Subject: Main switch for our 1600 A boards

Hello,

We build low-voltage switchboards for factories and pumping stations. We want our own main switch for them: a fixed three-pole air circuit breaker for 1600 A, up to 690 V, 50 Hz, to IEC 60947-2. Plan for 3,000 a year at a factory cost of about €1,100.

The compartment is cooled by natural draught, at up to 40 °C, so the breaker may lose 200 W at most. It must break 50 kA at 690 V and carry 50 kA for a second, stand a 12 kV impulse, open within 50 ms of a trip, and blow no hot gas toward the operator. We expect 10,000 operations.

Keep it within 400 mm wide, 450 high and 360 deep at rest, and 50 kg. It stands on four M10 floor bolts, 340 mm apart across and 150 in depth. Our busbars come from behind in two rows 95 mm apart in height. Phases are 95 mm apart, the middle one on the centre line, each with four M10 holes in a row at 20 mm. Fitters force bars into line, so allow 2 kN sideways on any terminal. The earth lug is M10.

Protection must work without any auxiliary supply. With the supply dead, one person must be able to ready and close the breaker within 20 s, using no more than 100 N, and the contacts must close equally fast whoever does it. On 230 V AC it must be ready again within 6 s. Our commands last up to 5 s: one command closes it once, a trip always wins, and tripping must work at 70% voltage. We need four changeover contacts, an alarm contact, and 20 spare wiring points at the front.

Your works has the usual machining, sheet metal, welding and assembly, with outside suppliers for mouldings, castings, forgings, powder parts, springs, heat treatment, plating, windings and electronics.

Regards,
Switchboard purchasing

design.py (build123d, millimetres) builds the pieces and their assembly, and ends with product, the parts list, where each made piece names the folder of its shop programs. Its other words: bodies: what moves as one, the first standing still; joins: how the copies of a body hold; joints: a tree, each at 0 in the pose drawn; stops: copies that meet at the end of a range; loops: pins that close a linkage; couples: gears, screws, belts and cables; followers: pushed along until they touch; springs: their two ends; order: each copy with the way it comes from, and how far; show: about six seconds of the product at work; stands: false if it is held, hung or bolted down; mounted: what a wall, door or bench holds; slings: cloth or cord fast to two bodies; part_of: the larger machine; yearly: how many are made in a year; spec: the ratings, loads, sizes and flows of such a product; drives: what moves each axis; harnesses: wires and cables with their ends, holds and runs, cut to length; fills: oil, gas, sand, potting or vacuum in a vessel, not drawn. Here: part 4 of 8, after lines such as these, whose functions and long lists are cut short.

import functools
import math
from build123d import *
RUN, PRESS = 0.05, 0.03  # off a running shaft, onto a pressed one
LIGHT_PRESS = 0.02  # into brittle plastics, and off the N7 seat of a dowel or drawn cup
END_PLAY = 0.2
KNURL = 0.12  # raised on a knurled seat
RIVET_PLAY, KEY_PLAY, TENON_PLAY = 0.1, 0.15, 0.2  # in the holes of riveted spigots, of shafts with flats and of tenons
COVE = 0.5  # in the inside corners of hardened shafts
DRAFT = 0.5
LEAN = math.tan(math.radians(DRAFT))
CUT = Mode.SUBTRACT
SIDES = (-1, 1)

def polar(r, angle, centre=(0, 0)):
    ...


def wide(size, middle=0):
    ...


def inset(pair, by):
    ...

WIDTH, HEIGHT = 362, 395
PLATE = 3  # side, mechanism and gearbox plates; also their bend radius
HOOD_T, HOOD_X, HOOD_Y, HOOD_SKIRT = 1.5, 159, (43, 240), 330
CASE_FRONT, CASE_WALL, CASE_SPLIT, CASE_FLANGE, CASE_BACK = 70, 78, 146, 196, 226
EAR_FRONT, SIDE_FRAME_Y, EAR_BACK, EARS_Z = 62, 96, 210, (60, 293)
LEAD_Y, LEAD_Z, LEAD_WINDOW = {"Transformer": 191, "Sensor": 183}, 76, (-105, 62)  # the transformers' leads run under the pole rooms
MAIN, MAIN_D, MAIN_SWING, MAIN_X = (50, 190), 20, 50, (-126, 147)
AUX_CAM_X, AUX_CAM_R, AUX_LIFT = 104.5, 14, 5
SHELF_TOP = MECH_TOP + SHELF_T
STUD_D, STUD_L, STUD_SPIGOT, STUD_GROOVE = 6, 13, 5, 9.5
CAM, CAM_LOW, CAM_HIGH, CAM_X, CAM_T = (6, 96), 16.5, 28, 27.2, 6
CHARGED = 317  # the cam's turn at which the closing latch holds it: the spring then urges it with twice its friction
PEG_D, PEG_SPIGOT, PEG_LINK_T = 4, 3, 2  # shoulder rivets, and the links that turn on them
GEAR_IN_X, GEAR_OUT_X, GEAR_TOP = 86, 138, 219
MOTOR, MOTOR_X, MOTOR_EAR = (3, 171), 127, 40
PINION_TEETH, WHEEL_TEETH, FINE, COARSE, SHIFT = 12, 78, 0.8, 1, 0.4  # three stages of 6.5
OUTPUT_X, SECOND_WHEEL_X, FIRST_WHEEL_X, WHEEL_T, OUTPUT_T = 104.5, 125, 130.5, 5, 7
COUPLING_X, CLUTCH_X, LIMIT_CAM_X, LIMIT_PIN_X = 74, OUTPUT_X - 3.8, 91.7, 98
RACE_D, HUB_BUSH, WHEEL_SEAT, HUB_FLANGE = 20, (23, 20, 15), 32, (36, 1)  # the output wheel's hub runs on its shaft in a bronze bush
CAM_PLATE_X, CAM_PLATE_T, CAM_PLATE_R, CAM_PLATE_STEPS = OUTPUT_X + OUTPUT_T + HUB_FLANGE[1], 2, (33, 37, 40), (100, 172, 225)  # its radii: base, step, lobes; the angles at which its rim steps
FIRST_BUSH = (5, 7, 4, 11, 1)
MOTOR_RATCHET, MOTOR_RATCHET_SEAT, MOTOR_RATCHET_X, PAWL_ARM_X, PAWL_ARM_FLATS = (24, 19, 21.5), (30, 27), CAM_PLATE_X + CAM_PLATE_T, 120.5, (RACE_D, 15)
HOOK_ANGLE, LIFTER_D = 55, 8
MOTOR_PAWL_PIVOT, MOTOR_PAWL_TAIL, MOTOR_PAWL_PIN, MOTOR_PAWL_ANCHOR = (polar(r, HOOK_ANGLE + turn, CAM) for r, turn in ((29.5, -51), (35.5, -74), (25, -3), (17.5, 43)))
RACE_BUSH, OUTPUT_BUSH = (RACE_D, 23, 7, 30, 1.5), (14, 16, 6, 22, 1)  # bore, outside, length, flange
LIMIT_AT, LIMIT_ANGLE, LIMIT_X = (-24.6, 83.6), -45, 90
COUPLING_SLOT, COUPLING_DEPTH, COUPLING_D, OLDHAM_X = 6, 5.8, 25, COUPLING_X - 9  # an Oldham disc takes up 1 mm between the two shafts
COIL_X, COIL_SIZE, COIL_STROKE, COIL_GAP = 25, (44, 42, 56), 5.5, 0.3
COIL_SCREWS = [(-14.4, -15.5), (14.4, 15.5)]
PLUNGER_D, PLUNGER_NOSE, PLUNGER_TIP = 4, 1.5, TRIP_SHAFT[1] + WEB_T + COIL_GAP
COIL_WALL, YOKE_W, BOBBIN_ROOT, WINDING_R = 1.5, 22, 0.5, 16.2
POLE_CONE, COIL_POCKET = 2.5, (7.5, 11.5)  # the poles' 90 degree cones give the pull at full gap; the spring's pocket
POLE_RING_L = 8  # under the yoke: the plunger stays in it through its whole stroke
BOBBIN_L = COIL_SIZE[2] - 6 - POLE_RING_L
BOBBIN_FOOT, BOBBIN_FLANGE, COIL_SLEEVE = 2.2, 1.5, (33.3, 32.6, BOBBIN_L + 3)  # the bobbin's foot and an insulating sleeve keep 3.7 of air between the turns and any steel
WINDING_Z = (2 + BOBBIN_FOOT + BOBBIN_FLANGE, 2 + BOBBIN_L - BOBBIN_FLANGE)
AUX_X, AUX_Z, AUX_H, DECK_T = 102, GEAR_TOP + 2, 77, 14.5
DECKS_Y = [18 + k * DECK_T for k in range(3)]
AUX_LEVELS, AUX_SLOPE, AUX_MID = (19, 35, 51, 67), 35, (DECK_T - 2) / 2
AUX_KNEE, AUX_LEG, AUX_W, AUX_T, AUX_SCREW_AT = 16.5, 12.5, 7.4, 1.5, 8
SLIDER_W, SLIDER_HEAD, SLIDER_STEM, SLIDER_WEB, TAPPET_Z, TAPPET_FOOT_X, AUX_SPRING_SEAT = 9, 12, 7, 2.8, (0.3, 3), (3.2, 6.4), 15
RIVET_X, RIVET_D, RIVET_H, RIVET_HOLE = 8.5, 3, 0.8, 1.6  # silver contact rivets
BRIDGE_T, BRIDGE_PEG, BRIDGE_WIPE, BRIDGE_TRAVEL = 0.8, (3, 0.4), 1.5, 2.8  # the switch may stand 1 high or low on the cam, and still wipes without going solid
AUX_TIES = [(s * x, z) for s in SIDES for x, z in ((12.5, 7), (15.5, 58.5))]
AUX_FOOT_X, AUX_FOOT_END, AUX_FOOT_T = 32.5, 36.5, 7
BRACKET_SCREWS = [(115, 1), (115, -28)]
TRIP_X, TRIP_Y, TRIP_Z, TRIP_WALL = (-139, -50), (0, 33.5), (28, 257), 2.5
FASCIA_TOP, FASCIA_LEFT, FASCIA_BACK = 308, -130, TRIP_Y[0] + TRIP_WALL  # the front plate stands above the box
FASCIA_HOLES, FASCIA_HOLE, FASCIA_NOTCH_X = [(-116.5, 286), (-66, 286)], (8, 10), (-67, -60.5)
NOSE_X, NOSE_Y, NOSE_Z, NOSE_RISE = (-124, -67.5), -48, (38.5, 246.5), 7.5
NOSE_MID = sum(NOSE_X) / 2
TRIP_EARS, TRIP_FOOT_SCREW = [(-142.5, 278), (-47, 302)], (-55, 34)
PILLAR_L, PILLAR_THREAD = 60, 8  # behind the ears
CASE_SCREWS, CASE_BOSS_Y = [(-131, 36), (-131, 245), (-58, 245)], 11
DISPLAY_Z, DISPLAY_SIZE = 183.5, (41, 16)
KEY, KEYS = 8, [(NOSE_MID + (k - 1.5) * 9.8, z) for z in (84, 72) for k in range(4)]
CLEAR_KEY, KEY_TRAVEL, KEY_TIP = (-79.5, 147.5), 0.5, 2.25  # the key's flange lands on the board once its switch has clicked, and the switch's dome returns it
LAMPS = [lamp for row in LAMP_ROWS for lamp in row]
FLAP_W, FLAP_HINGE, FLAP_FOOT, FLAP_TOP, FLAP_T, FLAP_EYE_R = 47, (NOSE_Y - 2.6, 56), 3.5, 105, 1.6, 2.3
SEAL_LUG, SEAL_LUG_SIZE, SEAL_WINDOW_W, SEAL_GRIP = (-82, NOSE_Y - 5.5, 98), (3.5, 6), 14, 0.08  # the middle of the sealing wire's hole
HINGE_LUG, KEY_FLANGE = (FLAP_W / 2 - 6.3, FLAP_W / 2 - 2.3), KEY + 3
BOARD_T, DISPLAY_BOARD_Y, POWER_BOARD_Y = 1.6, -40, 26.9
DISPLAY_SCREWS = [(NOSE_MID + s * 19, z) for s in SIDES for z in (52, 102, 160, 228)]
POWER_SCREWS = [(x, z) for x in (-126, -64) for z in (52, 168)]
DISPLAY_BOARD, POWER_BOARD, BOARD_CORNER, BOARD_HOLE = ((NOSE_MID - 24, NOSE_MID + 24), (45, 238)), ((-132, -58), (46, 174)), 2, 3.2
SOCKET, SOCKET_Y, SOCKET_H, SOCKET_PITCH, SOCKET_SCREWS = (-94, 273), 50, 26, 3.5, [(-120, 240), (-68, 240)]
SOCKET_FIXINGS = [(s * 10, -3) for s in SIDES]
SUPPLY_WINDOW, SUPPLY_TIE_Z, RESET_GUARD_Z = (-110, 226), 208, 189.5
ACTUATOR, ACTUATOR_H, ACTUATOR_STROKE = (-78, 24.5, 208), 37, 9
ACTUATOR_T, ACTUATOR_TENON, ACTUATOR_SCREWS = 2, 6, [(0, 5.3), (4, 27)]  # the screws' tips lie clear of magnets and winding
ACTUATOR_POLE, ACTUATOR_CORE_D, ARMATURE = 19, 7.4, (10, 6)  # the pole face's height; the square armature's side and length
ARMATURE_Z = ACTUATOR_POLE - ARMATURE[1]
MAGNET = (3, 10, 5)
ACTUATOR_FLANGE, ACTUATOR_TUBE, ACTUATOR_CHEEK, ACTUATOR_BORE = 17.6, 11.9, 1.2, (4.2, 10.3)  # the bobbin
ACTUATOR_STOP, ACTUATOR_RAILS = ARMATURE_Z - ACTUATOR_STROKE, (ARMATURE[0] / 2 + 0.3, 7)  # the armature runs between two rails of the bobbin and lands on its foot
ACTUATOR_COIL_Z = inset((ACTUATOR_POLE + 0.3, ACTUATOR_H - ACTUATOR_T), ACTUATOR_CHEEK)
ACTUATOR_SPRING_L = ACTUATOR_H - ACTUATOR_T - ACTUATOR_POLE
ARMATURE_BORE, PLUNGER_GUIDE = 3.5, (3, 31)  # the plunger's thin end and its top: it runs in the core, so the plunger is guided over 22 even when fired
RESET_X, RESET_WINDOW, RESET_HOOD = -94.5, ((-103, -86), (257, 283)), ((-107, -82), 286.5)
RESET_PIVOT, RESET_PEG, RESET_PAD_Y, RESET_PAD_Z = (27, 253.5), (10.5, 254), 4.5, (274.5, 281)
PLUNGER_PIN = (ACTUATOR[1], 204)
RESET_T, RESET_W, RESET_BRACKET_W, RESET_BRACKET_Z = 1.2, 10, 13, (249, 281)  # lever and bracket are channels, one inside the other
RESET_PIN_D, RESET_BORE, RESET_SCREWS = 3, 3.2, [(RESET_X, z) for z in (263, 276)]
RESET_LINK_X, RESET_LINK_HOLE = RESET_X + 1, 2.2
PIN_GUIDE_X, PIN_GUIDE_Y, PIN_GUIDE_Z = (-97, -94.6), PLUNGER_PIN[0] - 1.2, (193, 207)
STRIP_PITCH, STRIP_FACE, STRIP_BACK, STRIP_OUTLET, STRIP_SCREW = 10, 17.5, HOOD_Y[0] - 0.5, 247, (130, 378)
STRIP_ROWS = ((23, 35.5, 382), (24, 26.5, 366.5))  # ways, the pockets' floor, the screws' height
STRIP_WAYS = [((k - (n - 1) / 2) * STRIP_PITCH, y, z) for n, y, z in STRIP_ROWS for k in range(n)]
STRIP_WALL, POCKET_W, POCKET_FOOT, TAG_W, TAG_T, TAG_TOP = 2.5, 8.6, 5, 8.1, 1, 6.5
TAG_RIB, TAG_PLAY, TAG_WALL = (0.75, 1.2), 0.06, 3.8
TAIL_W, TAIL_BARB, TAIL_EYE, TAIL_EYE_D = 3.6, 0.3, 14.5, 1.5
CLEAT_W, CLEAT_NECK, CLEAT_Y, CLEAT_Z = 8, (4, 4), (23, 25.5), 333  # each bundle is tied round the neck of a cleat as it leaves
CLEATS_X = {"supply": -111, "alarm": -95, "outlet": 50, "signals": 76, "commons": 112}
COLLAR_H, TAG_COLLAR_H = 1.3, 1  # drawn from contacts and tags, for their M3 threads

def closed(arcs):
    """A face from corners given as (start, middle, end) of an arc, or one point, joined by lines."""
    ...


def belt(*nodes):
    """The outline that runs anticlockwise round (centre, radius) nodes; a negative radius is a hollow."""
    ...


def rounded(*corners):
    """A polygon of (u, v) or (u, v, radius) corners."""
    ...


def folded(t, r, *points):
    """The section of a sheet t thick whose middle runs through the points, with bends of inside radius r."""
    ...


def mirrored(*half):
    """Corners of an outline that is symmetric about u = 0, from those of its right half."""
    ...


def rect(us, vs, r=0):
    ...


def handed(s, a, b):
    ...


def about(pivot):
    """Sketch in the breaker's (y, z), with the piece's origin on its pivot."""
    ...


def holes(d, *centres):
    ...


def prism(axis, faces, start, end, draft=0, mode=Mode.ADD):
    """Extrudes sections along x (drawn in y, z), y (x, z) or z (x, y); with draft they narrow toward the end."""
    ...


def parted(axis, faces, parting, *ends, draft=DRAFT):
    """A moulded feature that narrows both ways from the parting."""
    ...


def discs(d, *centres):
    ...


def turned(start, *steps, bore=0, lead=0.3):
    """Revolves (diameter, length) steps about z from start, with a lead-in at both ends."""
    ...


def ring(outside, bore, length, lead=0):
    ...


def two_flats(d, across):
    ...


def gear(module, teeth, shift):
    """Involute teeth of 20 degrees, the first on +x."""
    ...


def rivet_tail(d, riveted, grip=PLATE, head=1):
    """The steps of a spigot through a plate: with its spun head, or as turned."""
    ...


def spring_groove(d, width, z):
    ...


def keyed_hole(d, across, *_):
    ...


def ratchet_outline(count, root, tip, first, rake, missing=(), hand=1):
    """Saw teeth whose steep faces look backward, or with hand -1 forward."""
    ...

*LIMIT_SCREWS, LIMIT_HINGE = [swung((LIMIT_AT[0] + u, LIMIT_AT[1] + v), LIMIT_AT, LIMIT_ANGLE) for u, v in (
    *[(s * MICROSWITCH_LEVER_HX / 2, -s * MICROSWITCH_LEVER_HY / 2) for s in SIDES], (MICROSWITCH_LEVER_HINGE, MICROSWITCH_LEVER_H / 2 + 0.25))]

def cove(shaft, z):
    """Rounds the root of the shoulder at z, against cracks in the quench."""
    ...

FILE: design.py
def make_output_shaft():
    head, race_end = GEAR_IN_X - RACE_BUSH[4] - END_PLAY - COUPLING_X, PAWL_ARM_X + PLATE - 0.6 - COUPLING_X
    with BuildPart() as shaft:
        turned(0, (COUPLING_D, head), (RACE_D - RUN, race_end - head), (14 - RUN, GEAR_OUT_X + 2 * PLATE - COUPLING_X - race_end), lead=0.5)
        cove(shaft, head)
        cove(shaft, race_end)
        prism("y", rect(wide(COUPLING_SLOT), wide(2 * COUPLING_DEPTH), COVE), *wide(COUPLING_D + 1), mode=CUT)
        prism("z", [rect(wide(RACE_D), handed(s, PAWL_ARM_FLATS[1] / 2, RACE_D)) for s in SIDES], PAWL_ARM_X - COUPLING_X, race_end, mode=CUT)
        prism("x", discs(3, (0, LIMIT_PIN_X - COUPLING_X)), *wide(RACE_D + 2), mode=CUT)
    return shaft.part


def make_coupling_disc():
    body = COUPLING_X - END_PLAY - OLDHAM_X
    with BuildPart() as disc:
        turned(0, (COUPLING_D - 3, body + COUPLING_DEPTH - COVE))
        prism("x", rect(wide(COUPLING_SLOT), wide(2 * COUPLING_DEPTH)), *wide(COUPLING_D), mode=CUT)
        prism("z", [rect(handed(s, (COUPLING_SLOT - KEY_PLAY) / 2, COUPLING_D), wide(COUPLING_D)) for s in SIDES], body, body + COUPLING_DEPTH, mode=CUT)
    return disc.part


def make_clutch_hub():
    (seat, across), end = MOTOR_RATCHET_SEAT, PAWL_ARM_X - END_PLAY
    with BuildPart() as hub:
        turned(END_PLAY, (WHEEL_SEAT + KNURL, OUTPUT_X + OUTPUT_T - CLUTCH_X - END_PLAY), HUB_FLANGE, (seat, CAM_PLATE_T + PLATE), (across - 0.5, end - MOTOR_RATCHET_X - PLATE), bore=HUB_BUSH[0] - LIGHT_PRESS)
        prism("z", [rect(wide(seat), handed(s, across / 2, seat)) for s in SIDES], CAM_PLATE_X - CLUTCH_X, end - CLUTCH_X, mode=CUT)
    return hub.part


def make_cam_plate():  # it keeps the motor pawl on its pivot; the limit switch has a cam of its own, so nothing rides on these lobes
    (base, step, lobe), (start, middle, end) = CAM_PLATE_R, CAM_PLATE_STEPS
    stretches = ((lobe, start, lobe, middle), (step, middle + 1, lobe, end), (base, end + 4, base, start + 352))
    with BuildPart() as plate:
        with BuildSketch():
            add(closed([[polar(r0, a0), polar((r0 + r1) / 2, (a0 + a1) / 2), polar(r1, a1)] for r0, a0, r1, a1 in stretches]))
            keyed_hole(*MOTOR_RATCHET_SEAT)
        extrude(amount=CAM_PLATE_T)
    return plate.part


def make_motor_ratchet():
    with BuildPart() as wheel:
        with BuildSketch():
            add(ratchet_outline(*MOTOR_RATCHET, HOOK_ANGLE, 0, hand=-1))
            keyed_hole(*MOTOR_RATCHET_SEAT)
        extrude(amount=PLATE)
    return wheel.part


def make_motor_pawl():
    _, root, tip = MOTOR_RATCHET
    hook = [(root, 0.5, 0.3), (tip + 0.8, 0.5, 0.4), (tip + 1.2, -18, 10), (24.5, -52, 0), (33.5, -44, 0), (28.5, -6, 10), (28, 10, 2), (tip + 1, 12, 1)]
    with BuildPart() as pawl:
        with BuildSketch(), about(MOTOR_PAWL_PIVOT):
            add(rounded(*[(*polar(r, HOOK_ANGLE + turn, CAM), corner) for r, turn, corner in hook]))
            add(belt((MOTOR_PAWL_PIVOT, 5.5), (MOTOR_PAWL_TAIL, 2.5)))
            holes(STUD_SPIGOT, MOTOR_PAWL_PIVOT)
            holes(2, MOTOR_PAWL_PIN)
        extrude(amount=PLATE)
    return pawl.part


def make_pawl_arm():
    with BuildPart() as arm:
        with BuildSketch(), about(CAM):
            add([belt((CAM, 14), (MOTOR_PAWL_PIVOT, 5.5)), belt((CAM, 2.4), (MOTOR_PAWL_ANCHOR, 2.4))])
            holes(STUD_SPIGOT + RIVET_PLAY, MOTOR_PAWL_PIVOT)
            holes(2, MOTOR_PAWL_ANCHOR)
            with Locations(CAM):
                keyed_hole(*PAWL_ARM_FLATS)
        extrude(amount=PLATE)
    return arm.part


def make_motor_pawl_pivot(riveted=True):  # the cam plate keeps the pawl on it
    length = PAWL_ARM_X - MOTOR_RATCHET_X - 2 * END_PLAY
    with BuildPart() as pivot:
        turned(-length, (STUD_SPIGOT - RUN, PLATE), (10, length - PLATE), *rivet_tail(STUD_SPIGOT, riveted, head=0.8))
    return pivot.part


def make_pawl_lifter(riveted=True):
    length = GEAR_OUT_X - MOTOR_RATCHET_X - 0.7
    with BuildPart() as post:
        turned(-length, (LIFTER_D, length), *rivet_tail(6, riveted))
    return post.part


def make_output_sleeve():
    length = GEAR_OUT_X + PLATE + OUTPUT_BUSH[4] - OUTPUT_BUSH[2] - END_PLAY - PAWL_ARM_X - PLATE
    with BuildPart() as sleeve:
        turned(0, (25, 2), (17, length - 2), bore=14.25)
    return sleeve.part


def wheel(module, bore, width):
    """Pressed onto a knurled seat."""
    with BuildPart() as part:
        with BuildSketch():
            add(gear(module, WHEEL_TEETH, -SHIFT))
            holes(bore, (0, 0))
        extrude(amount=width)
    return part.part


def make_output_wheel():
    return wheel(COARSE, WHEEL_SEAT, OUTPUT_T)


def make_gear_wheel():
    return wheel(FINE, 7, WHEEL_T)


def make_second_pinion():  # its origin lies on the breaker's middle plane
    start, seat, end = GEAR_IN_X + PLATE + 2 + END_PLAY, SECOND_WHEEL_X + WHEEL_T, GEAR_OUT_X - 2 - END_PLAY
    with BuildPart() as pinion:
        turned(start - 10, (6 - RUN, 10), (9, SECOND_WHEEL_X - start), (7 + KNURL, WHEEL_T), (6.6, end - seat), (6 - RUN, 10))
        cove(pinion, start)
        prism("z", gear(COARSE, PINION_TEETH, SHIFT), OUTPUT_X - 1, OUTPUT_X + OUTPUT_T)
    return pinion.part


def make_first_pinion():
    tail, start, end = GEAR_IN_X - 2, SECOND_WHEEL_X - 0.5, GEAR_OUT_X - 2 - END_PLAY
    with BuildPart() as pinion:
        turned(tail, (FIRST_BUSH[0] - RUN, start - tail), (8, FIRST_WHEEL_X - start), (7 + KNURL, end - FIRST_WHEEL_X), (6 - RUN, 10 + 2 * END_PLAY), (5, 0.75), (6 - RUN, 1.5))
        prism("z", gear(FINE, PINION_TEETH, SHIFT), start, start + WHEEL_T + 1)
    return pinion.part


def make_limit_cam(drilled=True):  # its lobe cuts off the motor as the spring passes the cam's crest
    lobe, length = polar(13, 223 - CHARGED), CLUTCH_X - LIMIT_CAM_X
    with BuildPart() as cam:
        prism("z", belt(((0, 0), 13), (lobe, 2.5)), 0, length, DRAFT)
        prism("z", discs(RACE_D + 0.3, (0, 0)) + discs(1.6, lobe), 0, length, DRAFT, CUT)
        if drilled:
            prism("x", discs(3, (0, LIMIT_PIN_X - LIMIT_CAM_X)), -14, 14, mode=CUT)
    return cam.part


def make_switch_insulator():
    with BuildPart() as sheet:
        with BuildSketch(), about(LIMIT_AT):
            add(rounded((-42, 62, 2), (-10, 62, 2), (-10, 84, 2), (-20, 102, 2), (-42, 102, 2)))
            holes(3.2, *LIMIT_SCREWS)
        extrude(amount=1)
    return sheet.part


# The motor's mounting face lies on z = 0 and its shaft points to +z.
def make_motor_flange():
    with BuildPart() as flange:
        prism("z", belt(((-MOTOR_EAR, 0), 6), ((0, -4), 10), ((MOTOR_EAR, 0), 6), ((0, 4), 10)), -2, 0)
        prism("y", folded(2, 2, (-31, -22), (-31, -3), (31, -3), (31, -22)), *wide(20))
        prism("z", discs(6.1, (0, 0)) + discs(5.3, *mirrored((MOTOR_EAR, 0))), -4, 0, mode=CUT)
    return flange.part


def make_motor_bridge():
    with BuildPart() as bridge:
        prism("y", folded(2, 2, (-31, -39), (-31, -46), (-18, -46), (-18, -63), (18, -63), (18, -46), (31, -46), (31, -39)), *wide(20))
        prism("z", discs(6, (-25, 0), (25, 0)), -50, -47)
        prism("z", [rect(wide(10), handed(s, 9.5, 22), 1) for s in SIDES], -64, -53)  # brush holders
        prism("z", discs(6.1, (0, 0)), -65, 0, mode=CUT)
    return bridge.part


def make_motor_stator():
    with BuildPart() as stator:
        prism("z", two_flats(65, 52), -39, -22)
        prism("z", discs(34, (0, 0)), -39, -22, mode=CUT)
    return stator.part


def make_motor_field_coil():
    with BuildPart() as coil:
        with BuildSketch():
            add(closed([[polar(27, a) for a in (35, 90, 145)], [polar(17.5, a) for a in (145, 90, 35)]]))
        extrude(amount=11)
        fillet(coil.edges().group_by(Axis.Z)[-1], 3.5)
    return coil.part


def make_motor_rotor():
    with BuildPart() as rotor:
        turned(-64, (6, 2.2), (17, 12), (28, 10.8), (33, 17), (28, 10), (10, 7.8), (6, 5.7))
        prism("z", gear(FINE, PINION_TEETH, SHIFT), 1.5, FIRST_WHEEL_X + WHEEL_T + 0.5 - MOTOR_X)
    return rotor.part


# ================================================================ closing and shunt coils, standing on z = 0
def make_coil_case():
    w, d, h = COIL_SIZE
    ceiling, spare = h - 2, [(-x, y) for x, y in COIL_SCREWS]
    with BuildPart() as case:
        prism("z", rect(wide(w), wide(d), 4), 0, h, 1.5 * DRAFT)
        fillet(case.edges().group_by(Axis.Z)[-1], 2)
        prism("z", rect(inset(wide(w), COIL_WALL), inset(wide(d), COIL_WALL), 2.5), 0, ceiling, 2 * DRAFT, CUT)
        prism("z", [rect(handed(a, 4.5, 9), wide(1.2, b * (YOKE_W / 2 + 1)), 0.5) for a in SIDES for b in SIDES], ceiling, ceiling - 1.8, DRAFT)  # they locate the yoke
        fillet(case.edges().filter_by_position(Axis.Z, *wide(0.1, ceiling)).filter_by(lambda edge: abs(edge.center().X) < w / 2 - 2 and abs(edge.center().Y) < d / 2 - 2), 0.4)
        prism("z", discs(4.4, *COIL_SCREWS, *spare) + discs(23, (0, 0)) + discs(2.8, *[(a * 11.5, b * 10) for a in SIDES for b in SIDES]), h, ceiling - 1, DRAFT, CUT)
        # ways out for the leads, of which the front one is broken out at need, and a corner that clears the mechanism's plate
        prism("x", rounded(*mirrored((3.2, 0), (3, 5, 1))), w / 2 - 3, w / 2, mode=CUT)
        prism("y", [Pos(s * 4, 0) * rounded(*mirrored((0.55, 0), (0.5, 2, 0.45))) for s in SIDES] + [rounded((w / 2 - 5, 0), (w / 2 - 4.5, 5, 1), (w / 2, 9), (w / 2, 0))], -d / 2, 4 - d / 2, mode=CUT)
    return case.part


def make_coil_yoke():
    with BuildPart() as yoke:
        prism("y", folded(2, 1, (-18, 2), (-18, COIL_SIZE[2] - 3), (18, COIL_SIZE[2] - 3), (18, 2)), *wide(YOKE_W))
        prism("z", discs(15, (0, 0)), 40, COIL_SIZE[2], mode=CUT)
    return yoke.part


def make_coil_pole_ring():
    return ring(YOKE_W, 15, POLE_RING_L, 0.3)


def make_coil_base():
    with BuildPart() as base:
        with BuildSketch():
            RectangleRounded(39.4, 23, 1.5)
            holes(10 + RIVET_PLAY, (0, 0))
        extrude(amount=2)
    return base.part


def make_coil_core(riveted=True, sunk=True):  # its pole face lies on z = 0
    with BuildPart() as core:
        turned(0, (14 - RUN, 18), *rivet_tail(10, riveted, 2, 0.8), bore=PLUNGER_D + 0.2)
        prism("z", discs(COIL_POCKET[0], (0, 0)), 0, COIL_POCKET[1], mode=CUT)
        if sunk:
            Cone(COIL_POCKET[0] / 2 + POLE_CONE, COIL_POCKET[0] / 2, POLE_CONE, align=(Align.CENTER, Align.CENTER, Align.MIN), mode=CUT)
    return core.part


def make_coil_tube():
    with BuildPart() as tube:
        turned(2, (15 + PRESS, COIL_SIZE[2] - 4), (18, 4), bore=14, lead=0)
        chamfer(tube.edges().group_by(Axis.Z)[0].sort_by(SortBy.RADIUS)[-1], 0.2)
        fillet(tube.edges().group_by(Axis.Z)[-1].sort_by(SortBy.RADIUS)[-1], 1.5)
        prism("z", discs(14.2, (0, 0)), COIL_SIZE[2] - 2, COIL_SIZE[2] - 1)  # the plunger's back stop
    return tube.part


def make_coil_plunger():
    tip = PLUNGER_TIP - SHELF_TOP
    with BuildPart() as plunger:
        turned(tip, (PLUNGER_D, 20 + COIL_STROKE - tip), (13.8, COIL_SIZE[2] - 22 - COIL_STROKE), lead=0)
        fillet(plunger.edges().sort_by(Axis.Z)[0], PLUNGER_NOSE)
        chamfer(plunger.edges().sort_by(Axis.Z)[-1], 1.2)
        with Locations((0, 0, 20 + COIL_STROKE)):
            Cone(COIL_POCKET[0] / 2, COIL_POCKET[0] / 2 + POLE_CONE, POLE_CONE, align=(Align.CENTER, Align.CENTER, Align.MAX))
    return plunger.part


def make_coil_bobbin():
    middle, half, flange = sum(WINDING_Z) / 2, (BOBBIN_L - BOBBIN_FOOT) / 2, BOBBIN_FLANGE
    end = [(7.6 + LEAN * half, half), (WINDING_R, half - 0.2), (WINDING_R, half - flange + 0.2), (8.7, half - flange, BOBBIN_ROOT)]
    with BuildPart() as bobbin:
        revolve(Plane.XZ * rounded((7.6, middle), *[(r, middle + s * z, *root) for s in SIDES for r, z, *root in end[::-s]]), Axis.Z)
        turned(2, (18.4, BOBBIN_FOOT + 0.2), bore=15.8, lead=0)
    return bobbin.part


def make_coil_winding():  # one shape, two wires: the shunt coil's has 4400 turns of 0.21, so that it also trips at 70% voltage
    with BuildPart() as winding:
        revolve(Plane.XZ * rect((8.7, WINDING_R), (0, WINDING_Z[1] - WINDING_Z[0]), BOBBIN_ROOT), Axis.Z)
    return winding.part


def make_coil_sleeve():
    return ring(*COIL_SLEEVE)


def make_coil_rectifier():
    with BuildPart() as rectifier:
        Box(6.4, 2.5, 8.4, align=(Align.CENTER, Align.MIN, Align.MIN))
    return rectifier.part


# ================================================================ auxiliary switch; a deck's front lies on y = 0
def on_slope(s, level, along, under=0):
    """A point by the sloping leg of the contact at that level: along it from its knee, and under its middle plane."""
    x, z = polar(under, -90 - AUX_SLOPE, polar(along, -AUX_SLOPE, (AUX_KNEE, level)))
    return s * x, z


def slope_band(s, level, alongs, unders):
    return rounded(*[on_slope(s, level, alongs[i], unders[j]) for i, j in ((0, 0), (1, 0), (1, 1), (0, 1))])


def collar(t, height=COLLAR_H):
    """A collar tapped M3, drawn down from a sheet whose top lies on z = 0."""
    Cylinder((3 + t) / 2, t + height, align=(Align.CENTER, Align.CENTER, Align.MAX))
    Cylinder(3 / 2, t + height, align=(Align.CENTER, Align.CENTER, Align.MAX), mode=CUT)


def make_auxiliary_deck():
    back, slot = DECK_T - 2, AUX_T / 2 + 0.1
    seats = [(s, z) for s in SIDES for z in AUX_LEVELS]
    with BuildPart() as deck:
        prism("y", rounded(*mirrored((AUX_FOOT_END, 0), (AUX_FOOT_END, AUX_FOOT_T), (28, AUX_FOOT_T), (28, AUX_H - 1, 6), (16, AUX_H - 1), (16, AUX_H))), DECK_T, back)
        prism("y", rounded(*mirrored((AUX_FOOT_END, 0), (AUX_FOOT_END, AUX_FOOT_T), (27.5, AUX_FOOT_T), (16, 14.5), (16, AUX_H))), back, 0, DRAFT)
        # a tooth under each terminal, hollowed for collar and screw
        prism("y", [slope_band(s, z, (-1, AUX_LEG), (slot, 5.3)) for s, z in seats], back, 0, DRAFT)
        prism("y", [slope_band(s, z, wide(5.4, AUX_SCREW_AT), (0, 3.9)) for s, z in seats], 0, back, DRAFT, CUT)
        # contact rooms, the slider's way, the spring's room and the contacts' slots
        prism("y", [rect(wide(26), (low - slot, high + slot)) for low, high in zip(AUX_LEVELS[::2], AUX_LEVELS[1::2])], 0, back, DRAFT, CUT)
        prism("y", [rect(wide(3.4, s * RIVET_X), wide(3, z)) for s, z in seats], 0, back, DRAFT, CUT)
        prism("y", [rect(wide(SLIDER_W + 0.6), (16.5, AUX_H + 1)), rect(wide(SLIDER_STEM + 0.6), (13, 17)), rect(wide(14), (-1, AUX_SPRING_SEAT + 0.05))], 0, back, DRAFT, CUT)
        prism("y", [rect(handed(s, 12, AUX_KNEE), wide(2 * slot + 0.1, z)) for s, z in seats], 0, AUX_MID + AUX_W / 2 + 0.1, DRAFT, CUT)
        prism("y", [rect(wide(4.6, s * AUX_FOOT_X), (-1, AUX_FOOT_T + 1)) for s in SIDES], 0, back - 1, DRAFT, CUT)
        coring = [((8.8, 14.5), (1.7, 3.7)), ((16.3, 21), (2, 9.5)), ((23, 28), (2, 5)), ((9, 17), (11.3, 15.7)), ((7, 12.8), (38.2, 47.8)), ((7, 13.8), (70.5, 74.8))]
        prism("y", [rect(handed(s, *xs), zs, 0.5) for s in SIDES for xs, zs in coring], 0, back - 1, DRAFT, CUT)
        prism("y", discs(7.3, *AUX_TIES[1::2]), back, 0, DRAFT)
        prism("y", discs(2.8, *mirrored(*[(15.9, z - 3.8) for z in AUX_LEVELS[1:]])), 0, DECK_T, DRAFT, CUT)
        prism("y", discs(3.5, *AUX_TIES), 0, DECK_T, DRAFT, CUT)
        prism("y", rect(wide(13.7), (-1, 10)), 0, DECK_T, mode=CUT)
    return deck.part


def make_auxiliary_cover():
    with BuildPart() as cover:
        with BuildSketch():
            add(rounded(*mirrored((7, 14), (7, 0), (29, 0, 1), (28, AUX_H, 6))))
            holes(3.4, *AUX_TIES)
        extrude(amount=2)
    return cover.part


def make_auxiliary_contact():
    with BuildPart() as contact:
        prism("y", folded(AUX_T, AUX_T, (SLIDER_W / 2 + 1, 0), (AUX_KNEE, 0), on_slope(1, 0, AUX_LEG)), *wide(AUX_W))
        prism("z", rect((10.3, 12.8), wide(2 * AUX_MID - 0.1), 0.75), *wide(AUX_T))  # lugs, shut in between two decks
        prism("z", discs(RIVET_HOLE, (RIVET_X, 0)), *wide(AUX_T), mode=CUT)
        with Locations(AUX_SCREW):
            collar(AUX_T)
    return contact.part


AUX_SCREW = Pos(AUX_KNEE, 0, 0) * Rot(0, AUX_SLOPE, 0) * Pos(AUX_SCREW_AT, 0, AUX_T / 2)
BRIDGE_OFF = AUX_T / 2 + 2 * RIVET_H + BRIDGE_T / 2  # from the middle of a contact to that of the bridge which lies on it
BRIDGES_Z = [z + (BRIDGE_OFF if k % 2 == 0 else BRIDGE_WIPE - AUX_LIFT - BRIDGE_OFF) for k, z in enumerate(AUX_LEVELS)]  # break, make, break, make
BRIDGE_RANGES = [(BRIDGE_WIPE - BRIDGE_TRAVEL, BRIDGE_WIPE), (0, BRIDGE_TRAVEL)] * 2  # downward, in the slider
BRIDGE_SPRING_L = BRIDGES_Z[1] - BRIDGES_Z[0] - BRIDGE_T


def make_auxiliary_bridge():  # its ears straddle the slider's web, its peg centres the spring
    ear, (peg, rise) = SLIDER_W / 2 + 0.3, BRIDGE_PEG
    with BuildPart() as bridge:
        with BuildSketch():
            RectangleRounded(2 * RIVET_X + 5, 6.4, 1)
            add([rect(handed(s, ear, ear + 2), wide(11.6), 0.5) for s in SIDES])
            holes(RIVET_HOLE, *mirrored((RIVET_X, 0)))
        extrude(amount=BRIDGE_T / 2, both=True)
        prism("z", discs(peg, (0, 0)), 0, BRIDGE_T / 2 + rise)
        prism("z", discs(peg, (0, 0)), -BRIDGE_T / 2, rise - BRIDGE_T / 2, mode=CUT)
    return bridge.part


def make_auxiliary_slider():
    rear, top = DECK_T - 2.3, AUX_H + 2.8
    with BuildPart() as slider:
        for face in (0.3, rear):
            prism("y", rect(wide(SLIDER_W), (16.8, top - 0.3)), AUX_MID, face, DRAFT)
        prism("z", discs(SLIDER_HEAD, (0, AUX_MID)), AUX_H + 0.3, top)
        prism("z", discs(SLIDER_STEM, (0, AUX_MID)), TAPPET_Z[1], 17.5)
        # open to the rear: the bridges' slots, their springs' rooms and the coring
        prism("y", [rect(wide(SLIDER_W + 2), inset((z - down, z - up), -BRIDGE_T / 2 - 0.07)) for z, (up, down) in zip(BRIDGES_Z, BRIDGE_RANGES)], rear, SLIDER_WEB, DRAFT, CUT)
        prism("y", [rect(wide(4.8), zs) for zs in (BRIDGES_Z[:2], BRIDGES_Z[2:], (31, 50), (63, AUX_H))], rear, SLIDER_WEB, DRAFT, CUT)
        prism("z", discs(2.5, (0, AUX_MID)), TAPPET_Z[1], 18, DRAFT, CUT)
    return slider.part


def make_auxiliary_tappet():
    with BuildPart() as tappet:
        prism("z", rect(wide(13), (DECKS_Y[0], DECKS_Y[-1] + DECK_T), 1), *TAPPET_Z)
        prism("z", rect(TAPPET_FOOT_X, (MAIN[0] - 5, MAIN[0] + 11.2), 1), TAPPET_Z[0], MAIN[1] + AUX_CAM_R - AUX_Z, DRAFT)
        prism("z", discs(3.2, *[(0, y + AUX_MID) for y in DECKS_Y]), *TAPPET_Z, mode=CUT)
    return tappet.part


AUX_FEET = [(AUX_X + s * AUX_FOOT_X, y + AUX_MID) for s in SIDES for y in DECKS_Y[:2]]


def make_auxiliary_bracket():
    with BuildPart() as bracket:
        with BuildSketch():
            add(rounded((65, -18, 2), (99.5, -18, 2), (109.5, -41, 1), (122.5, -41, 2), (122.5, 14, 2), (139, 14, 1), (139, 66, 2), (65, 66, 2)))
            holes(4.5, *BRACKET_SCREWS)
            holes(4, *AUX_FEET)
            holes(9, (101, 0.5), (97, -5.5))
            holes(7, *[(AUX_X, y + AUX_MID) for y in DECKS_Y[:2]])  # for the tappet's screws and foot
            add(rect((AUX_X - 3.5, AUX_X + TAPPET_FOOT_X[1] + 0.5), (MAIN[0] - 5.5, MAIN[0] + 11.7), 1), mode=CUT)
        extrude(amount=AUX_Z - GEAR_TOP)
    return bracket.part


# ================================================================ trip unit
def trip_box(off=0):
    """The outline of the box behind the front plate, so far inside its skin, with a hood over the reset lever"""
    (left, right), (low, top), (hood_left, hood_right), crown = inset(TRIP_X, off), inset(TRIP_Z, off), inset(RESET_HOOD[0], off), RESET_HOOD[1] - off
    outer, inner = 3.5 - off, 1 + off
    return rounded((left, low, outer), (right, low, outer), (right, top, outer), (hood_right, top, inner), (hood_right, crown, outer), (hood_left, crown, outer), (hood_left, top, inner), (left, top, outer))


def nose(off, corner, mode=Mode.ADD):
    """The nose, so far inside its skin; its top falls toward the panel."""
    ends = ((TRIP_Y[0], off, NOSE_RISE), (NOSE_Y, off + 1.2 * LEAN * (TRIP_Y[0] - NOSE_Y), 0))
    loft([Plane.XZ.offset(-y - off) * rect(inset(NOSE_X, by), (NOSE_Z[0] + by, NOSE_Z[1] - off + rise), corner) for y, by, rise in ends], ruled=True, mode=mode)


def make_trip_unit_case():
    inside, (x, z), (left, right), (low, _) = NOSE_Y + TRIP_WALL, TRIP_FOOT_SCREW, TRIP_X, TRIP_Z
    (left_x, left_z), (right_x, right_z), (seal_x, *seal) = *TRIP_EARS, SEAL_LUG
    with BuildPart() as case:
        prism("y", rounded((left, low, 3.5), (right, low, 3.5), (right, right_z - 6, 1), (right_x + 5.5, right_z - 6, 2), (right_x + 5.5, FASCIA_TOP, 2), (FASCIA_LEFT, FASCIA_TOP, 4),
                           (FASCIA_LEFT, left_z + 6.5, 1), (left_x - 6.5, left_z + 6.5, 3), (left_x - 6.5, left_z - 9, 3), (left, left_z - 9, 1)), FASCIA_BACK, TRIP_Y[0])
        prism("y", trip_box(), FASCIA_BACK, TRIP_Y[1], DRAFT)
        prism("y", trip_box(TRIP_WALL - LEAN * (TRIP_Y[1] - FASCIA_BACK)), TRIP_Y[1], FASCIA_BACK, DRAFT, CUT)
        nose(0, 3)
        nose(TRIP_WALL, 1, CUT)
        prism("y", rect(wide(50, NOSE_MID), (43, 234), 1), NOSE_Y, NOSE_Y + 0.4, mode=CUT)  # the panel's field
        prism("y", discs(6, *CASE_SCREWS), FASCIA_BACK, CASE_BOSS_Y, DRAFT)
        prism("y", rounded((x - 4, low + 1), (right - 1, low + 1, 2.5), (right - 1, z + 4), (x - 4, z + 4, 4)), FASCIA_BACK, TRIP_Y[1], DRAFT)
        prism("y", discs(6.5, *DISPLAY_SCREWS), inside, DISPLAY_BOARD_Y, DRAFT)
        prism("y", discs(2.4, *CASE_SCREWS), CASE_BOSS_Y, FASCIA_BACK, DRAFT, CUT)
        prism("y", discs(2.4, *DISPLAY_SCREWS), DISPLAY_BOARD_Y, inside - 0.3, mode=CUT)
        prism("y", discs(5, TRIP_FOOT_SCREW), *TRIP_Y[::-1], DRAFT, CUT)
        prism("y", [rect(wide(DISPLAY_SIZE[0] + 0.4, NOSE_MID), wide(DISPLAY_SIZE[1] + 0.4, DISPLAY_Z)), *[rect(wide(KEY + 0.4, x), wide(KEY + 0.4, z), 1) for x, z in KEYS],
                    *discs(KEY + 0.4, CLEAR_KEY), *discs(2, *LAMPS)], NOSE_Y, inside, mode=CUT)
        prism("y", [rect(*RESET_WINDOW, 0.5), *[rect(*map(wide, FASCIA_HOLE, at), 0.5) for at in FASCIA_HOLES], *discs(4.5, *TRIP_EARS)], TRIP_Y[0], FASCIA_BACK, mode=CUT)
        prism("y", rect(FASCIA_NOTCH_X, wide(10, low), 0.5), TRIP_Y[0], TRIP_Y[0] + 1, mode=CUT)
        prism("y", discs(8.5, *TRIP_EARS), FASCIA_BACK, EAR_FRONT - PILLAR_L, mode=CUT)  # they locate on the pillars
        # lugs for the flap's hinge and its sealing wire
        lugs = [(FLAP_HINGE, 2.2, 2.6, [NOSE_MID + s * u for u in HINGE_LUG]) for s in SIDES] + [(seal, SEAL_LUG_SIZE[1] / 2 - 0.1, SEAL_LUG_SIZE[1] / 2 + 0.1, wide(SEAL_LUG_SIZE[0], seal_x))]
        for eye, r, foot, xs in lugs:
            prism("x", belt((eye, r), ((NOSE_Y + 1, eye[1] - foot), 0), ((NOSE_Y + 1, eye[1] + foot), 0)), *xs)
            prism("x", discs(2, eye), *xs, mode=CUT)
    return case.part


def make_trip_unit_back():
    front, rear, (x, y, z) = TRIP_Y[1], TRIP_Y[1] + TRIP_WALL, ACTUATOR
    with BuildPart() as back:
        prism("y", trip_box(LEAN * (front - FASCIA_BACK)), front, rear)
        prism("y", discs(9.5, TRIP_FOOT_SCREW), rear, CASE_FRONT, DRAFT)
        prism("y", discs(7, *SOCKET_SCREWS), rear, SOCKET_Y, DRAFT)
        prism("y", discs(9.8, *CASE_SCREWS), front, CASE_BOSS_Y, DRAFT)
        prism("y", discs(6.5, *POWER_SCREWS), front, POWER_BOARD_Y + BOARD_T, DRAFT)
        # the actuator's cradle and the reset bracket's holes
        prism("y", rect(wide(26.2, x), (z, z + ACTUATOR_H + 2.8), 0.5), front, y - 6, DRAFT)
        prism("y", rect(wide(22.2, x), (z - 2, z + ACTUATOR_H + 0.9)), y - 6, front, DRAFT, CUT)
        prism("x", discs(3.4, *[(y + dy, z + dz) for dy, dz in ACTUATOR_SCREWS]), x, x + 14, mode=CUT)
        prism("y", discs(3.2, *RESET_SCREWS), front, rear, mode=CUT)
        # a guard keeps the supply's wires off the plunger, and its lip keeps the plunger's pin from turning
        prism("y", folded(1.8, 0.5, (PIN_GUIDE_X[0] - 0.9, PIN_GUIDE_Z[1] + 1), (PIN_GUIDE_X[0] - 0.9, RESET_GUARD_Z), (x - 8, RESET_GUARD_Z)), front, 12, DRAFT)
        prism("y", rect((PIN_GUIDE_X[0] - 1, PIN_GUIDE_X[1]), PIN_GUIDE_Z), PIN_GUIDE_Y, PIN_GUIDE_Y - 2)
        windows = [rect(wide(9, x), (180, z - 0.5), 1), rect(wide(14, SUPPLY_WINDOW[0]), wide(18, SUPPLY_WINDOW[1]), 3), rect(wide(24, LEAD_WINDOW[0]), wide(12, LEAD_WINDOW[1]), 2),
                   *[rect(wide(1.6, SUPPLY_WINDOW[0] + s * 3), wide(3.4, SUPPLY_TIE_Z), 0.5) for s in SIDES]]
        prism("y", windows, front, rear, mode=CUT)  # for the trip lever, the supply's wires, the transformers' plug and a tie
        add(guide_window(), mode=CUT)
        prism("y", discs(5, TRIP_FOOT_SCREW), CASE_FRONT, front, DRAFT, CUT)
        prism("y", discs(6.6, *CASE_SCREWS), rear, CASE_BOSS_Y + TRIP_WALL, DRAFT, CUT)
        prism("y", discs(3.2, *CASE_SCREWS), CASE_BOSS_Y, rear, mode=CUT)
        prism("y", discs(2.4, *POWER_SCREWS), POWER_BOARD_Y, front + 1, mode=CUT)
        prism("y", discs(2.4, *SOCKET_SCREWS), SOCKET_Y, rear, DRAFT, CUT)
    return back.part


def guide_window():
    """The room behind the lip of the pin's guide, open through the back."""
    with BuildPart() as window:
        prism("y", rect(inset(PIN_GUIDE_X, -0.25), inset(PIN_GUIDE_Z, -0.25)), TRIP_Y[1] + TRIP_WALL, PIN_GUIDE_Y, DRAFT)
    return window.part


def make_key_flap():
    (y, z), seal_x, seal_z = FLAP_HINGE, SEAL_LUG[0] - NOSE_MID, SEAL_LUG[2] - FLAP_HINGE[1]
    with BuildPart() as flap:
        prism("y", rect(wide(FLAP_W), (FLAP_FOOT, FLAP_TOP - z), 1.5), NOSE_Y + 0.4 - y, -FLAP_T)
        prism("y", rect(wide(FLAP_W - 3), (5, FLAP_TOP - z - 1.5), 0.5), NOSE_Y + 0.4 - y, 0, DRAFT, CUT)
        prism("y", rect(wide(SEAL_WINDOW_W, seal_x), wide(SEAL_LUG_SIZE[1] - SEAL_GRIP, seal_z), 1.5), -FLAP_T, 0, mode=CUT)  # tight on the sealing lug
        prism("y", rect(wide(6, seal_x), wide(1.2, seal_z - 5.5), 0.5), -FLAP_T, -FLAP_T - 4, 2 * DRAFT)  # for a finger nail
        for s in SIDES:
            prism("x", belt(((0, 0), FLAP_EYE_R), ((0, 5), 1.5)), *handed(s, HINGE_LUG[1] + END_PLAY, FLAP_W / 2 - 0.3))
        prism("x", discs(2.2, (0, 0)), *wide(FLAP_W), mode=CUT)
    return flap.part


def make_keypad():
    with BuildPart() as pad:
        prism("y", rect(wide(44, NOSE_MID), (64, 92), 2), DISPLAY_BOARD_Y, DISPLAY_BOARD_Y - 1.5)
        prism("y", [rect(wide(KEY, x), wide(KEY, z), 1) for x, z in KEYS], DISPLAY_BOARD_Y - 1.5, NOSE_Y - 0.6, DRAFT)
        prism("y", [rect(wide(44, NOSE_MID), wide(1.6, z)) for z in (66.5, 89.5)], DISPLAY_BOARD_Y - 1.5, NOSE_Y + TRIP_WALL, DRAFT)
        prism("y", discs(6.6, *KEYS), DISPLAY_BOARD_Y, DISPLAY_BOARD_Y - 2.5, mode=CUT)  # over the board's switches
    return pad.part


def make_clear_key():
    with BuildPart() as key:
        prism("z", discs(KEY_FLANGE, (0, 0)), KEY_TRAVEL, DISPLAY_BOARD_Y - NOSE_Y - TRIP_WALL - END_PLAY, DRAFT)
        prism("z", discs(KEY, (0, 0)), KEY_TRAVEL, DISPLAY_BOARD_Y - NOSE_Y + 0.3, DRAFT)
        prism("z", discs(7, (0, 0)), 0, 2.5, mode=CUT)
        prism("z", discs(5.2, (0, 0)), 2.5, 6.3, DRAFT, CUT)
        prism("z", discs(2.2, (0, 0)), 6.3, KEY_TIP, DRAFT)  # presses the switch
    return key.part

def board(xs, zs, screws):
    with BuildPart() as part:
        with BuildSketch():
            add(rect(xs, zs, BOARD_CORNER))
            holes(BOARD_HOLE, *screws)
        extrude(amount=BOARD_T)
    return part.part


def make_display_board():
    return board(*DISPLAY_BOARD, DISPLAY_SCREWS)


def make_power_board():
    return board(*POWER_BOARD, POWER_SCREWS)


def make_socket_plate():
    return board((-127, -62), (232, 278), SOCKET_SCREWS + [(SOCKET[0] + x, SOCKET[1] + z) for x, z in SOCKET_FIXINGS])


def make_display():
    bars = [rect(wide(4.4), wide(0.9, v)) for v in (-5, 0, 5)] + [rect(wide(0.9, u * 2.8), wide(3.8, v * 2.5)) for u in SIDES for v in SIDES] + discs(1, (4.2, -5))
    with BuildPart() as display:
        prism("z", rect(wide(DISPLAY_SIZE[0]), wide(DISPLAY_SIZE[1])), 0, 7.5)
        prism("z", [Pos((k - 1.5) * 10, 0) * bar for k in range(4) for bar in bars], 7.2, 7.5, mode=CUT)
    return display.part


def make_trip_socket():
    with BuildPart() as socket:
        prism("z", rect(wide(30), wide(SOCKET_H), 1), 0, 11)
        for s in SIDES:
            prism("y", [rect(wide(2.4, (k - 3.5) * SOCKET_PITCH), (3, 8)) for k in range(8)], *handed(s, SOCKET_H / 2, 8), mode=CUT)
            prism("y", [rect(wide(2.4, (k - 3.5) * SOCKET_PITCH), (8.6, 10.4)) for k in range(8)], *handed(s, SOCKET_H / 2, SOCKET_H / 2 + 1))  # release buttons
        prism("z", discs(3, *SOCKET_FIXINGS), 0, 6, mode=CUT)
    return socket.part


# The trip actuator stands on z = 0; the armature's magnets hold the plunger up against the spring
def make_actuator_frame(staked=True):
    t, leg = ACTUATOR_T, 10
    with BuildPart() as frame:
        prism("y", folded(t, 1, (-leg, t), (-leg, ACTUATOR_H - t / 2), (leg, ACTUATOR_H - t / 2), (leg, t)), *wide(16))
        for s in SIDES:  # tenons, spread under the end plate
            prism("x", [rect(wide(ACTUATOR_TENON), (0, t)), rect(wide(ACTUATOR_TENON * 1.25), (-0.8, 0)) if staked else rect(wide(ACTUATOR_TENON), (-1, 0))], *wide(t, s * leg))
        prism("z", discs(4.1, (0, 0)), ACTUATOR_H - t, ACTUATOR_H, mode=CUT)
        prism("x", discs(3, *ACTUATOR_SCREWS), *wide(t, leg), mode=CUT)
    return frame.part


def make_actuator_end_plate():
    with BuildPart() as plate:
        with BuildSketch():
            RectangleRounded(22, 16, 1)
            holes(7, (0, 0))
            add([rect(handed(s, 8.9, 12), wide(ACTUATOR_TENON + 0.2)) for s in SIDES], mode=CUT)
        extrude(amount=ACTUATOR_T)
    return plate.part


def make_actuator_core(riveted=True):
    with BuildPart() as core:
        turned(ACTUATOR_POLE, (ACTUATOR_CORE_D, ACTUATOR_SPRING_L), *rivet_tail(4, riveted, ACTUATOR_T, 0.7), lead=0.1)
        prism("z", discs(PLUNGER_GUIDE[0] + 0.2, (0, 0)), ACTUATOR_POLE, PLUNGER_GUIDE[1] + 0.6, mode=CUT)
    return core.part


def make_actuator_bobbin():
    cheek, (low, top) = (ACTUATOR_FLANGE, ACTUATOR_CHEEK), ACTUATOR_COIL_Z
    with BuildPart() as bobbin:
        turned(low - ACTUATOR_CHEEK, cheek, (ACTUATOR_TUBE, top - low), cheek, lead=0)
        chamfer(bobbin.edges().group_by(Axis.Z)[-1].sort_by(SortBy.LENGTH)[-1], 0.5)  # clears the frame's bends
        prism("z", discs(ACTUATOR_BORE[1], (0, 0)), ACTUATOR_H, ACTUATOR_POLE, DRAFT, CUT)
        parted("x", [rect(handed(s, *ACTUATOR_RAILS), (ACTUATOR_STOP - 0.5, low - 0.5)) for s in SIDES], 0, *wide(ARMATURE[0]))
        parted("x", rect(wide(ACTUATOR_FLANGE), (ACTUATOR_T, ACTUATOR_STOP)), 0, *wide(ACTUATOR_FLANGE + END_PLAY))  # its square foot lies between the frame's legs
        prism("z", discs(6.8, (0, 0)), 0, ACTUATOR_T + 1)
        prism("z", discs(ACTUATOR_BORE[0], (0, 0)), 0, ACTUATOR_STOP, mode=CUT)
    return bobbin.part


def make_actuator_winding():
    return ring(ACTUATOR_FLANGE - 0.2, ACTUATOR_TUBE, ACTUATOR_COIL_Z[1] - ACTUATOR_COIL_Z[0])


def make_actuator_magnet():
    with BuildPart() as magnet:
        Box(*MAGNET)
    return magnet.part


def make_actuator_armature():  # soft steel: the magnets hold it on the core, and the coil lets it go
    with BuildPart() as armature:
        with BuildSketch():
            Rectangle(ARMATURE[0], ARMATURE[0])
            holes(ARMATURE_BORE, (0, 0))
        extrude(amount=ARMATURE[1])
    return armature.part


def make_actuator_plunger():  # non-magnetic, so that it leads no flux past the core
    guide, top = PLUNGER_GUIDE
    with BuildPart() as plunger:
        turned(-8, (4, 8 + ARMATURE_Z), (ARMATURE_BORE + PRESS, ARMATURE[1] - 1), (guide, top - ACTUATOR_POLE + 1), lead=0.5)
        prism("x", discs(2, (0, PLUNGER_PIN[1] - ACTUATOR[2])), -3, 3, mode=CUT)
    return plunger.part


def reset_channel(width, face, way, heights, cheek):
    """A channel about x = 0 whose web's outer face lies at y = face; its two cheeks reach that way along y."""
    x, web, root = (width - RESET_T) / 2, face + way * RESET_T / 2, face + way * (2 * RESET_T + 0.2)
    prism("z", folded(RESET_T, RESET_T, (-x, root), (-x, web), (x, web), (x, root)), *heights)
    for s in SIDES:
        prism("x", cheek(root), *wide(RESET_T, s * x))


def make_reset_bracket():
    low, top = RESET_BRACKET_Z
    with BuildPart() as bracket:
        reset_channel(RESET_BRACKET_W, TRIP_Y[1], -1, RESET_BRACKET_Z, lambda root: rounded((root, low), (root, top), (RESET_PAD_Y + 1.5, top, 3), (RESET_PAD_Y + 1.5, low + 8, 5), (RESET_PAD_Y + 10, low, 3)))
        prism("x", discs(RESET_PIN_D, RESET_PIVOT), *wide(RESET_BRACKET_W), mode=CUT)
        prism("y", discs(2.4, *[(0, z) for _, z in RESET_SCREWS]), TRIP_Y[1] - RESET_T, TRIP_Y[1], mode=CUT)
    return bracket.part


def make_reset_lever():  # its web is the pad; the hollows in its cheeks pass the window's sill and the actuator's cradle
    (low, top), sill, cradle = RESET_PAD_Z, ((6.5, 270), -3.5), ((17.5, 251.5), -3.5)
    with BuildPart() as lever:
        reset_channel(RESET_W, RESET_PAD_Y, 1, RESET_PAD_Z, lambda root: belt((RESET_PEG, 3.3), cradle, (RESET_PIVOT, 4), ((root + 4, top - 3), 3), ((root, top), 0), ((root, low), 0), sill))
        prism("x", discs(RESET_BORE, RESET_PIVOT) + discs(RESET_PIN_D, RESET_PEG), *wide(RESET_W), mode=CUT)
        prism("x", discs(PEG_D, RESET_PEG), -RESET_W / 2, 0, mode=CUT)
    return lever.part


def make_reset_pin():  # knurled in the lever's left cheek; the link turns on its thin end
    body = RESET_LINK_X - END_PLAY - RESET_X + RESET_W / 2
    with BuildPart() as pin:
        turned(-RESET_W / 2, (PEG_D + KNURL, 2), (3.7, body - 2), (RESET_PIN_D - RUN, RESET_W - body), lead=0.2)
    return pin.part


def make_reset_spacer():  # on the pivot, between the lever's cheeks
    length, drum = RESET_W - 2 * RESET_T - END_PLAY, 5
    with BuildPart() as spacer:
        turned(-length / 2, (9.5, drum), (5, length - drum), bore=RESET_BORE, lead=0.2)
        spring_groove(7, 0.9, (drum - length) / 2)
    return spacer.part


def make_reset_link():
    foot = (math.dist(RESET_PEG, PLUNGER_PIN), 0)
    with BuildPart() as link:
        with BuildSketch():
            add(belt(((0, 0), 3.5), (foot, 3)))
            holes(RESET_PIN_D, (0, 0))
            holes(RESET_LINK_HOLE, foot)
        extrude(amount=PEG_LINK_T)
    return link.part


# ================================================================ control terminal strip
def make_terminal_strip():
    back, face, (ear_x, ear_z) = STRIP_BACK, STRIP_FACE, STRIP_SCREW
    with BuildPart() as strip:
        prism("y", rect(wide(241), (376, HEIGHT)), back, 39, DRAFT)
        prism("y", rect(wide(232), (374, 393.5)), back, 30, DRAFT)
        prism("y", rect(wide(242), (350, 377)), back, 21, DRAFT)
        prism("y", rounded(*mirrored((138.5, 328), (138.5, 365), (126, 365), (121.5, 358))), back, face, DRAFT)
        prism("x", rounded((face, 352), (21, 358), (face, 358)), *wide(243), mode=CUT)
        prism("y", [rect(handed(s, 119, 140.5), (364, 391), 3) for s in SIDES], back, 39, DRAFT)
        ends = [shape for s in SIDES for shape in (*discs(9, (s * 131, 346.5)), rect(wide(10, s * 131), (330.5, 340)), Pos(s * 131, 0) * rounded(*mirrored((4.5, 353), (4.5, 362, 4))))]
        prism("y", ends, face, back - STRIP_WALL, DRAFT, CUT)
        for (_, floor, z), top in zip(STRIP_ROWS, (393.5, 377)):
            ways, rim = [x for x, y, _ in STRIP_WAYS if y == floor], floor - 5.5
            prism("x", closed([[(rim - 1, top + 1)], [(rim - 1, top - 3)], [polar(3, a, (rim + 2.9, top - 3)) for a in (180, 135, 90)], [(rim + 2.9, top + 1)]]), *wide(243), mode=CUT)
            prism("y", [rect(wide(POCKET_W, x), (z - POCKET_FOOT, z + 13)) for x in ways], rim - 0.1, floor, DRAFT, CUT)
            # the tags' ribs, and the ways of their collars, screws and tails
            slot, foot = (floor - TAG_T - TAG_PLAY, floor), z - POCKET_FOOT
            prism("y", [Pos(x, 0) * rect(handed(s, POCKET_W / 2 - TAG_RIB[0], POCKET_W / 2 + 0.1), (foot - 0.1, z + 3)) for x in ways for s in SIDES], slot[0], slot[0] - TAG_RIB[1])
            prism("y", [belt(*[((x, height), (3.2 + TAG_T) / 2) for height in (z, top)]) for x in ways], floor, floor + TAG_COLLAR_H + 0.2, mode=CUT)
            prism("y", discs(3.4, *[(x, z) for x in ways]), floor, floor + TAG_WALL, mode=CUT)
            prism("z", [rect(wide(TAIL_W + TAG_PLAY, x), slot) for x in ways], z, foot - STRIP_WALL - 0.5, mode=CUT)
        # the hollow back, where the wires run down from the tags
        for width, zs, (_, floor, _) in zip((228, 238), ((370, 391), (350, 374.5)), STRIP_ROWS):
            prism("y", rect(wide(width), zs), back, floor + TAG_WALL, DRAFT, CUT)
        for width, zs, floor in ((238.4, (348, 359), 21), (246.6, (346, 355.5), 19.2), (STRIP_OUTLET, (326, 352), face)):
            prism("y", rect(wide(width), zs), back, floor + STRIP_WALL, DRAFT, CUT)
        low, high = wide(CLEAT_NECK[1], CLEAT_Z)
        prism("y", [rect(wide(CLEAT_W, x), (high, high + STRIP_WALL)) for x in CLEATS_X.values()], face + STRIP_WALL, CLEAT_Y[1])
        prism("y", [rect(wide(w, x), zs) for x in CLEATS_X.values() for w, zs in ((CLEAT_NECK[0], (low, high)), (CLEAT_W, (low - 1.8, low)))], *CLEAT_Y)
        prism("y", discs(5.5, *mirrored((ear_x, ear_z))), back, 38, mode=CUT)
    return strip.part


def make_strip_backing():  # it reaches 4 past the strip's hollow
    with BuildPart() as sheet:
        with BuildSketch():
            add(rounded(*mirrored((138, HOOD_SKIRT - 2, 3), (138, 390, 3), (120, 390, 1), (120, HEIGHT, 1))))
            holes(5.5, *mirrored(STRIP_SCREW))
        extrude(amount=HOOD_Y[0] - STRIP_BACK)
    return sheet.part
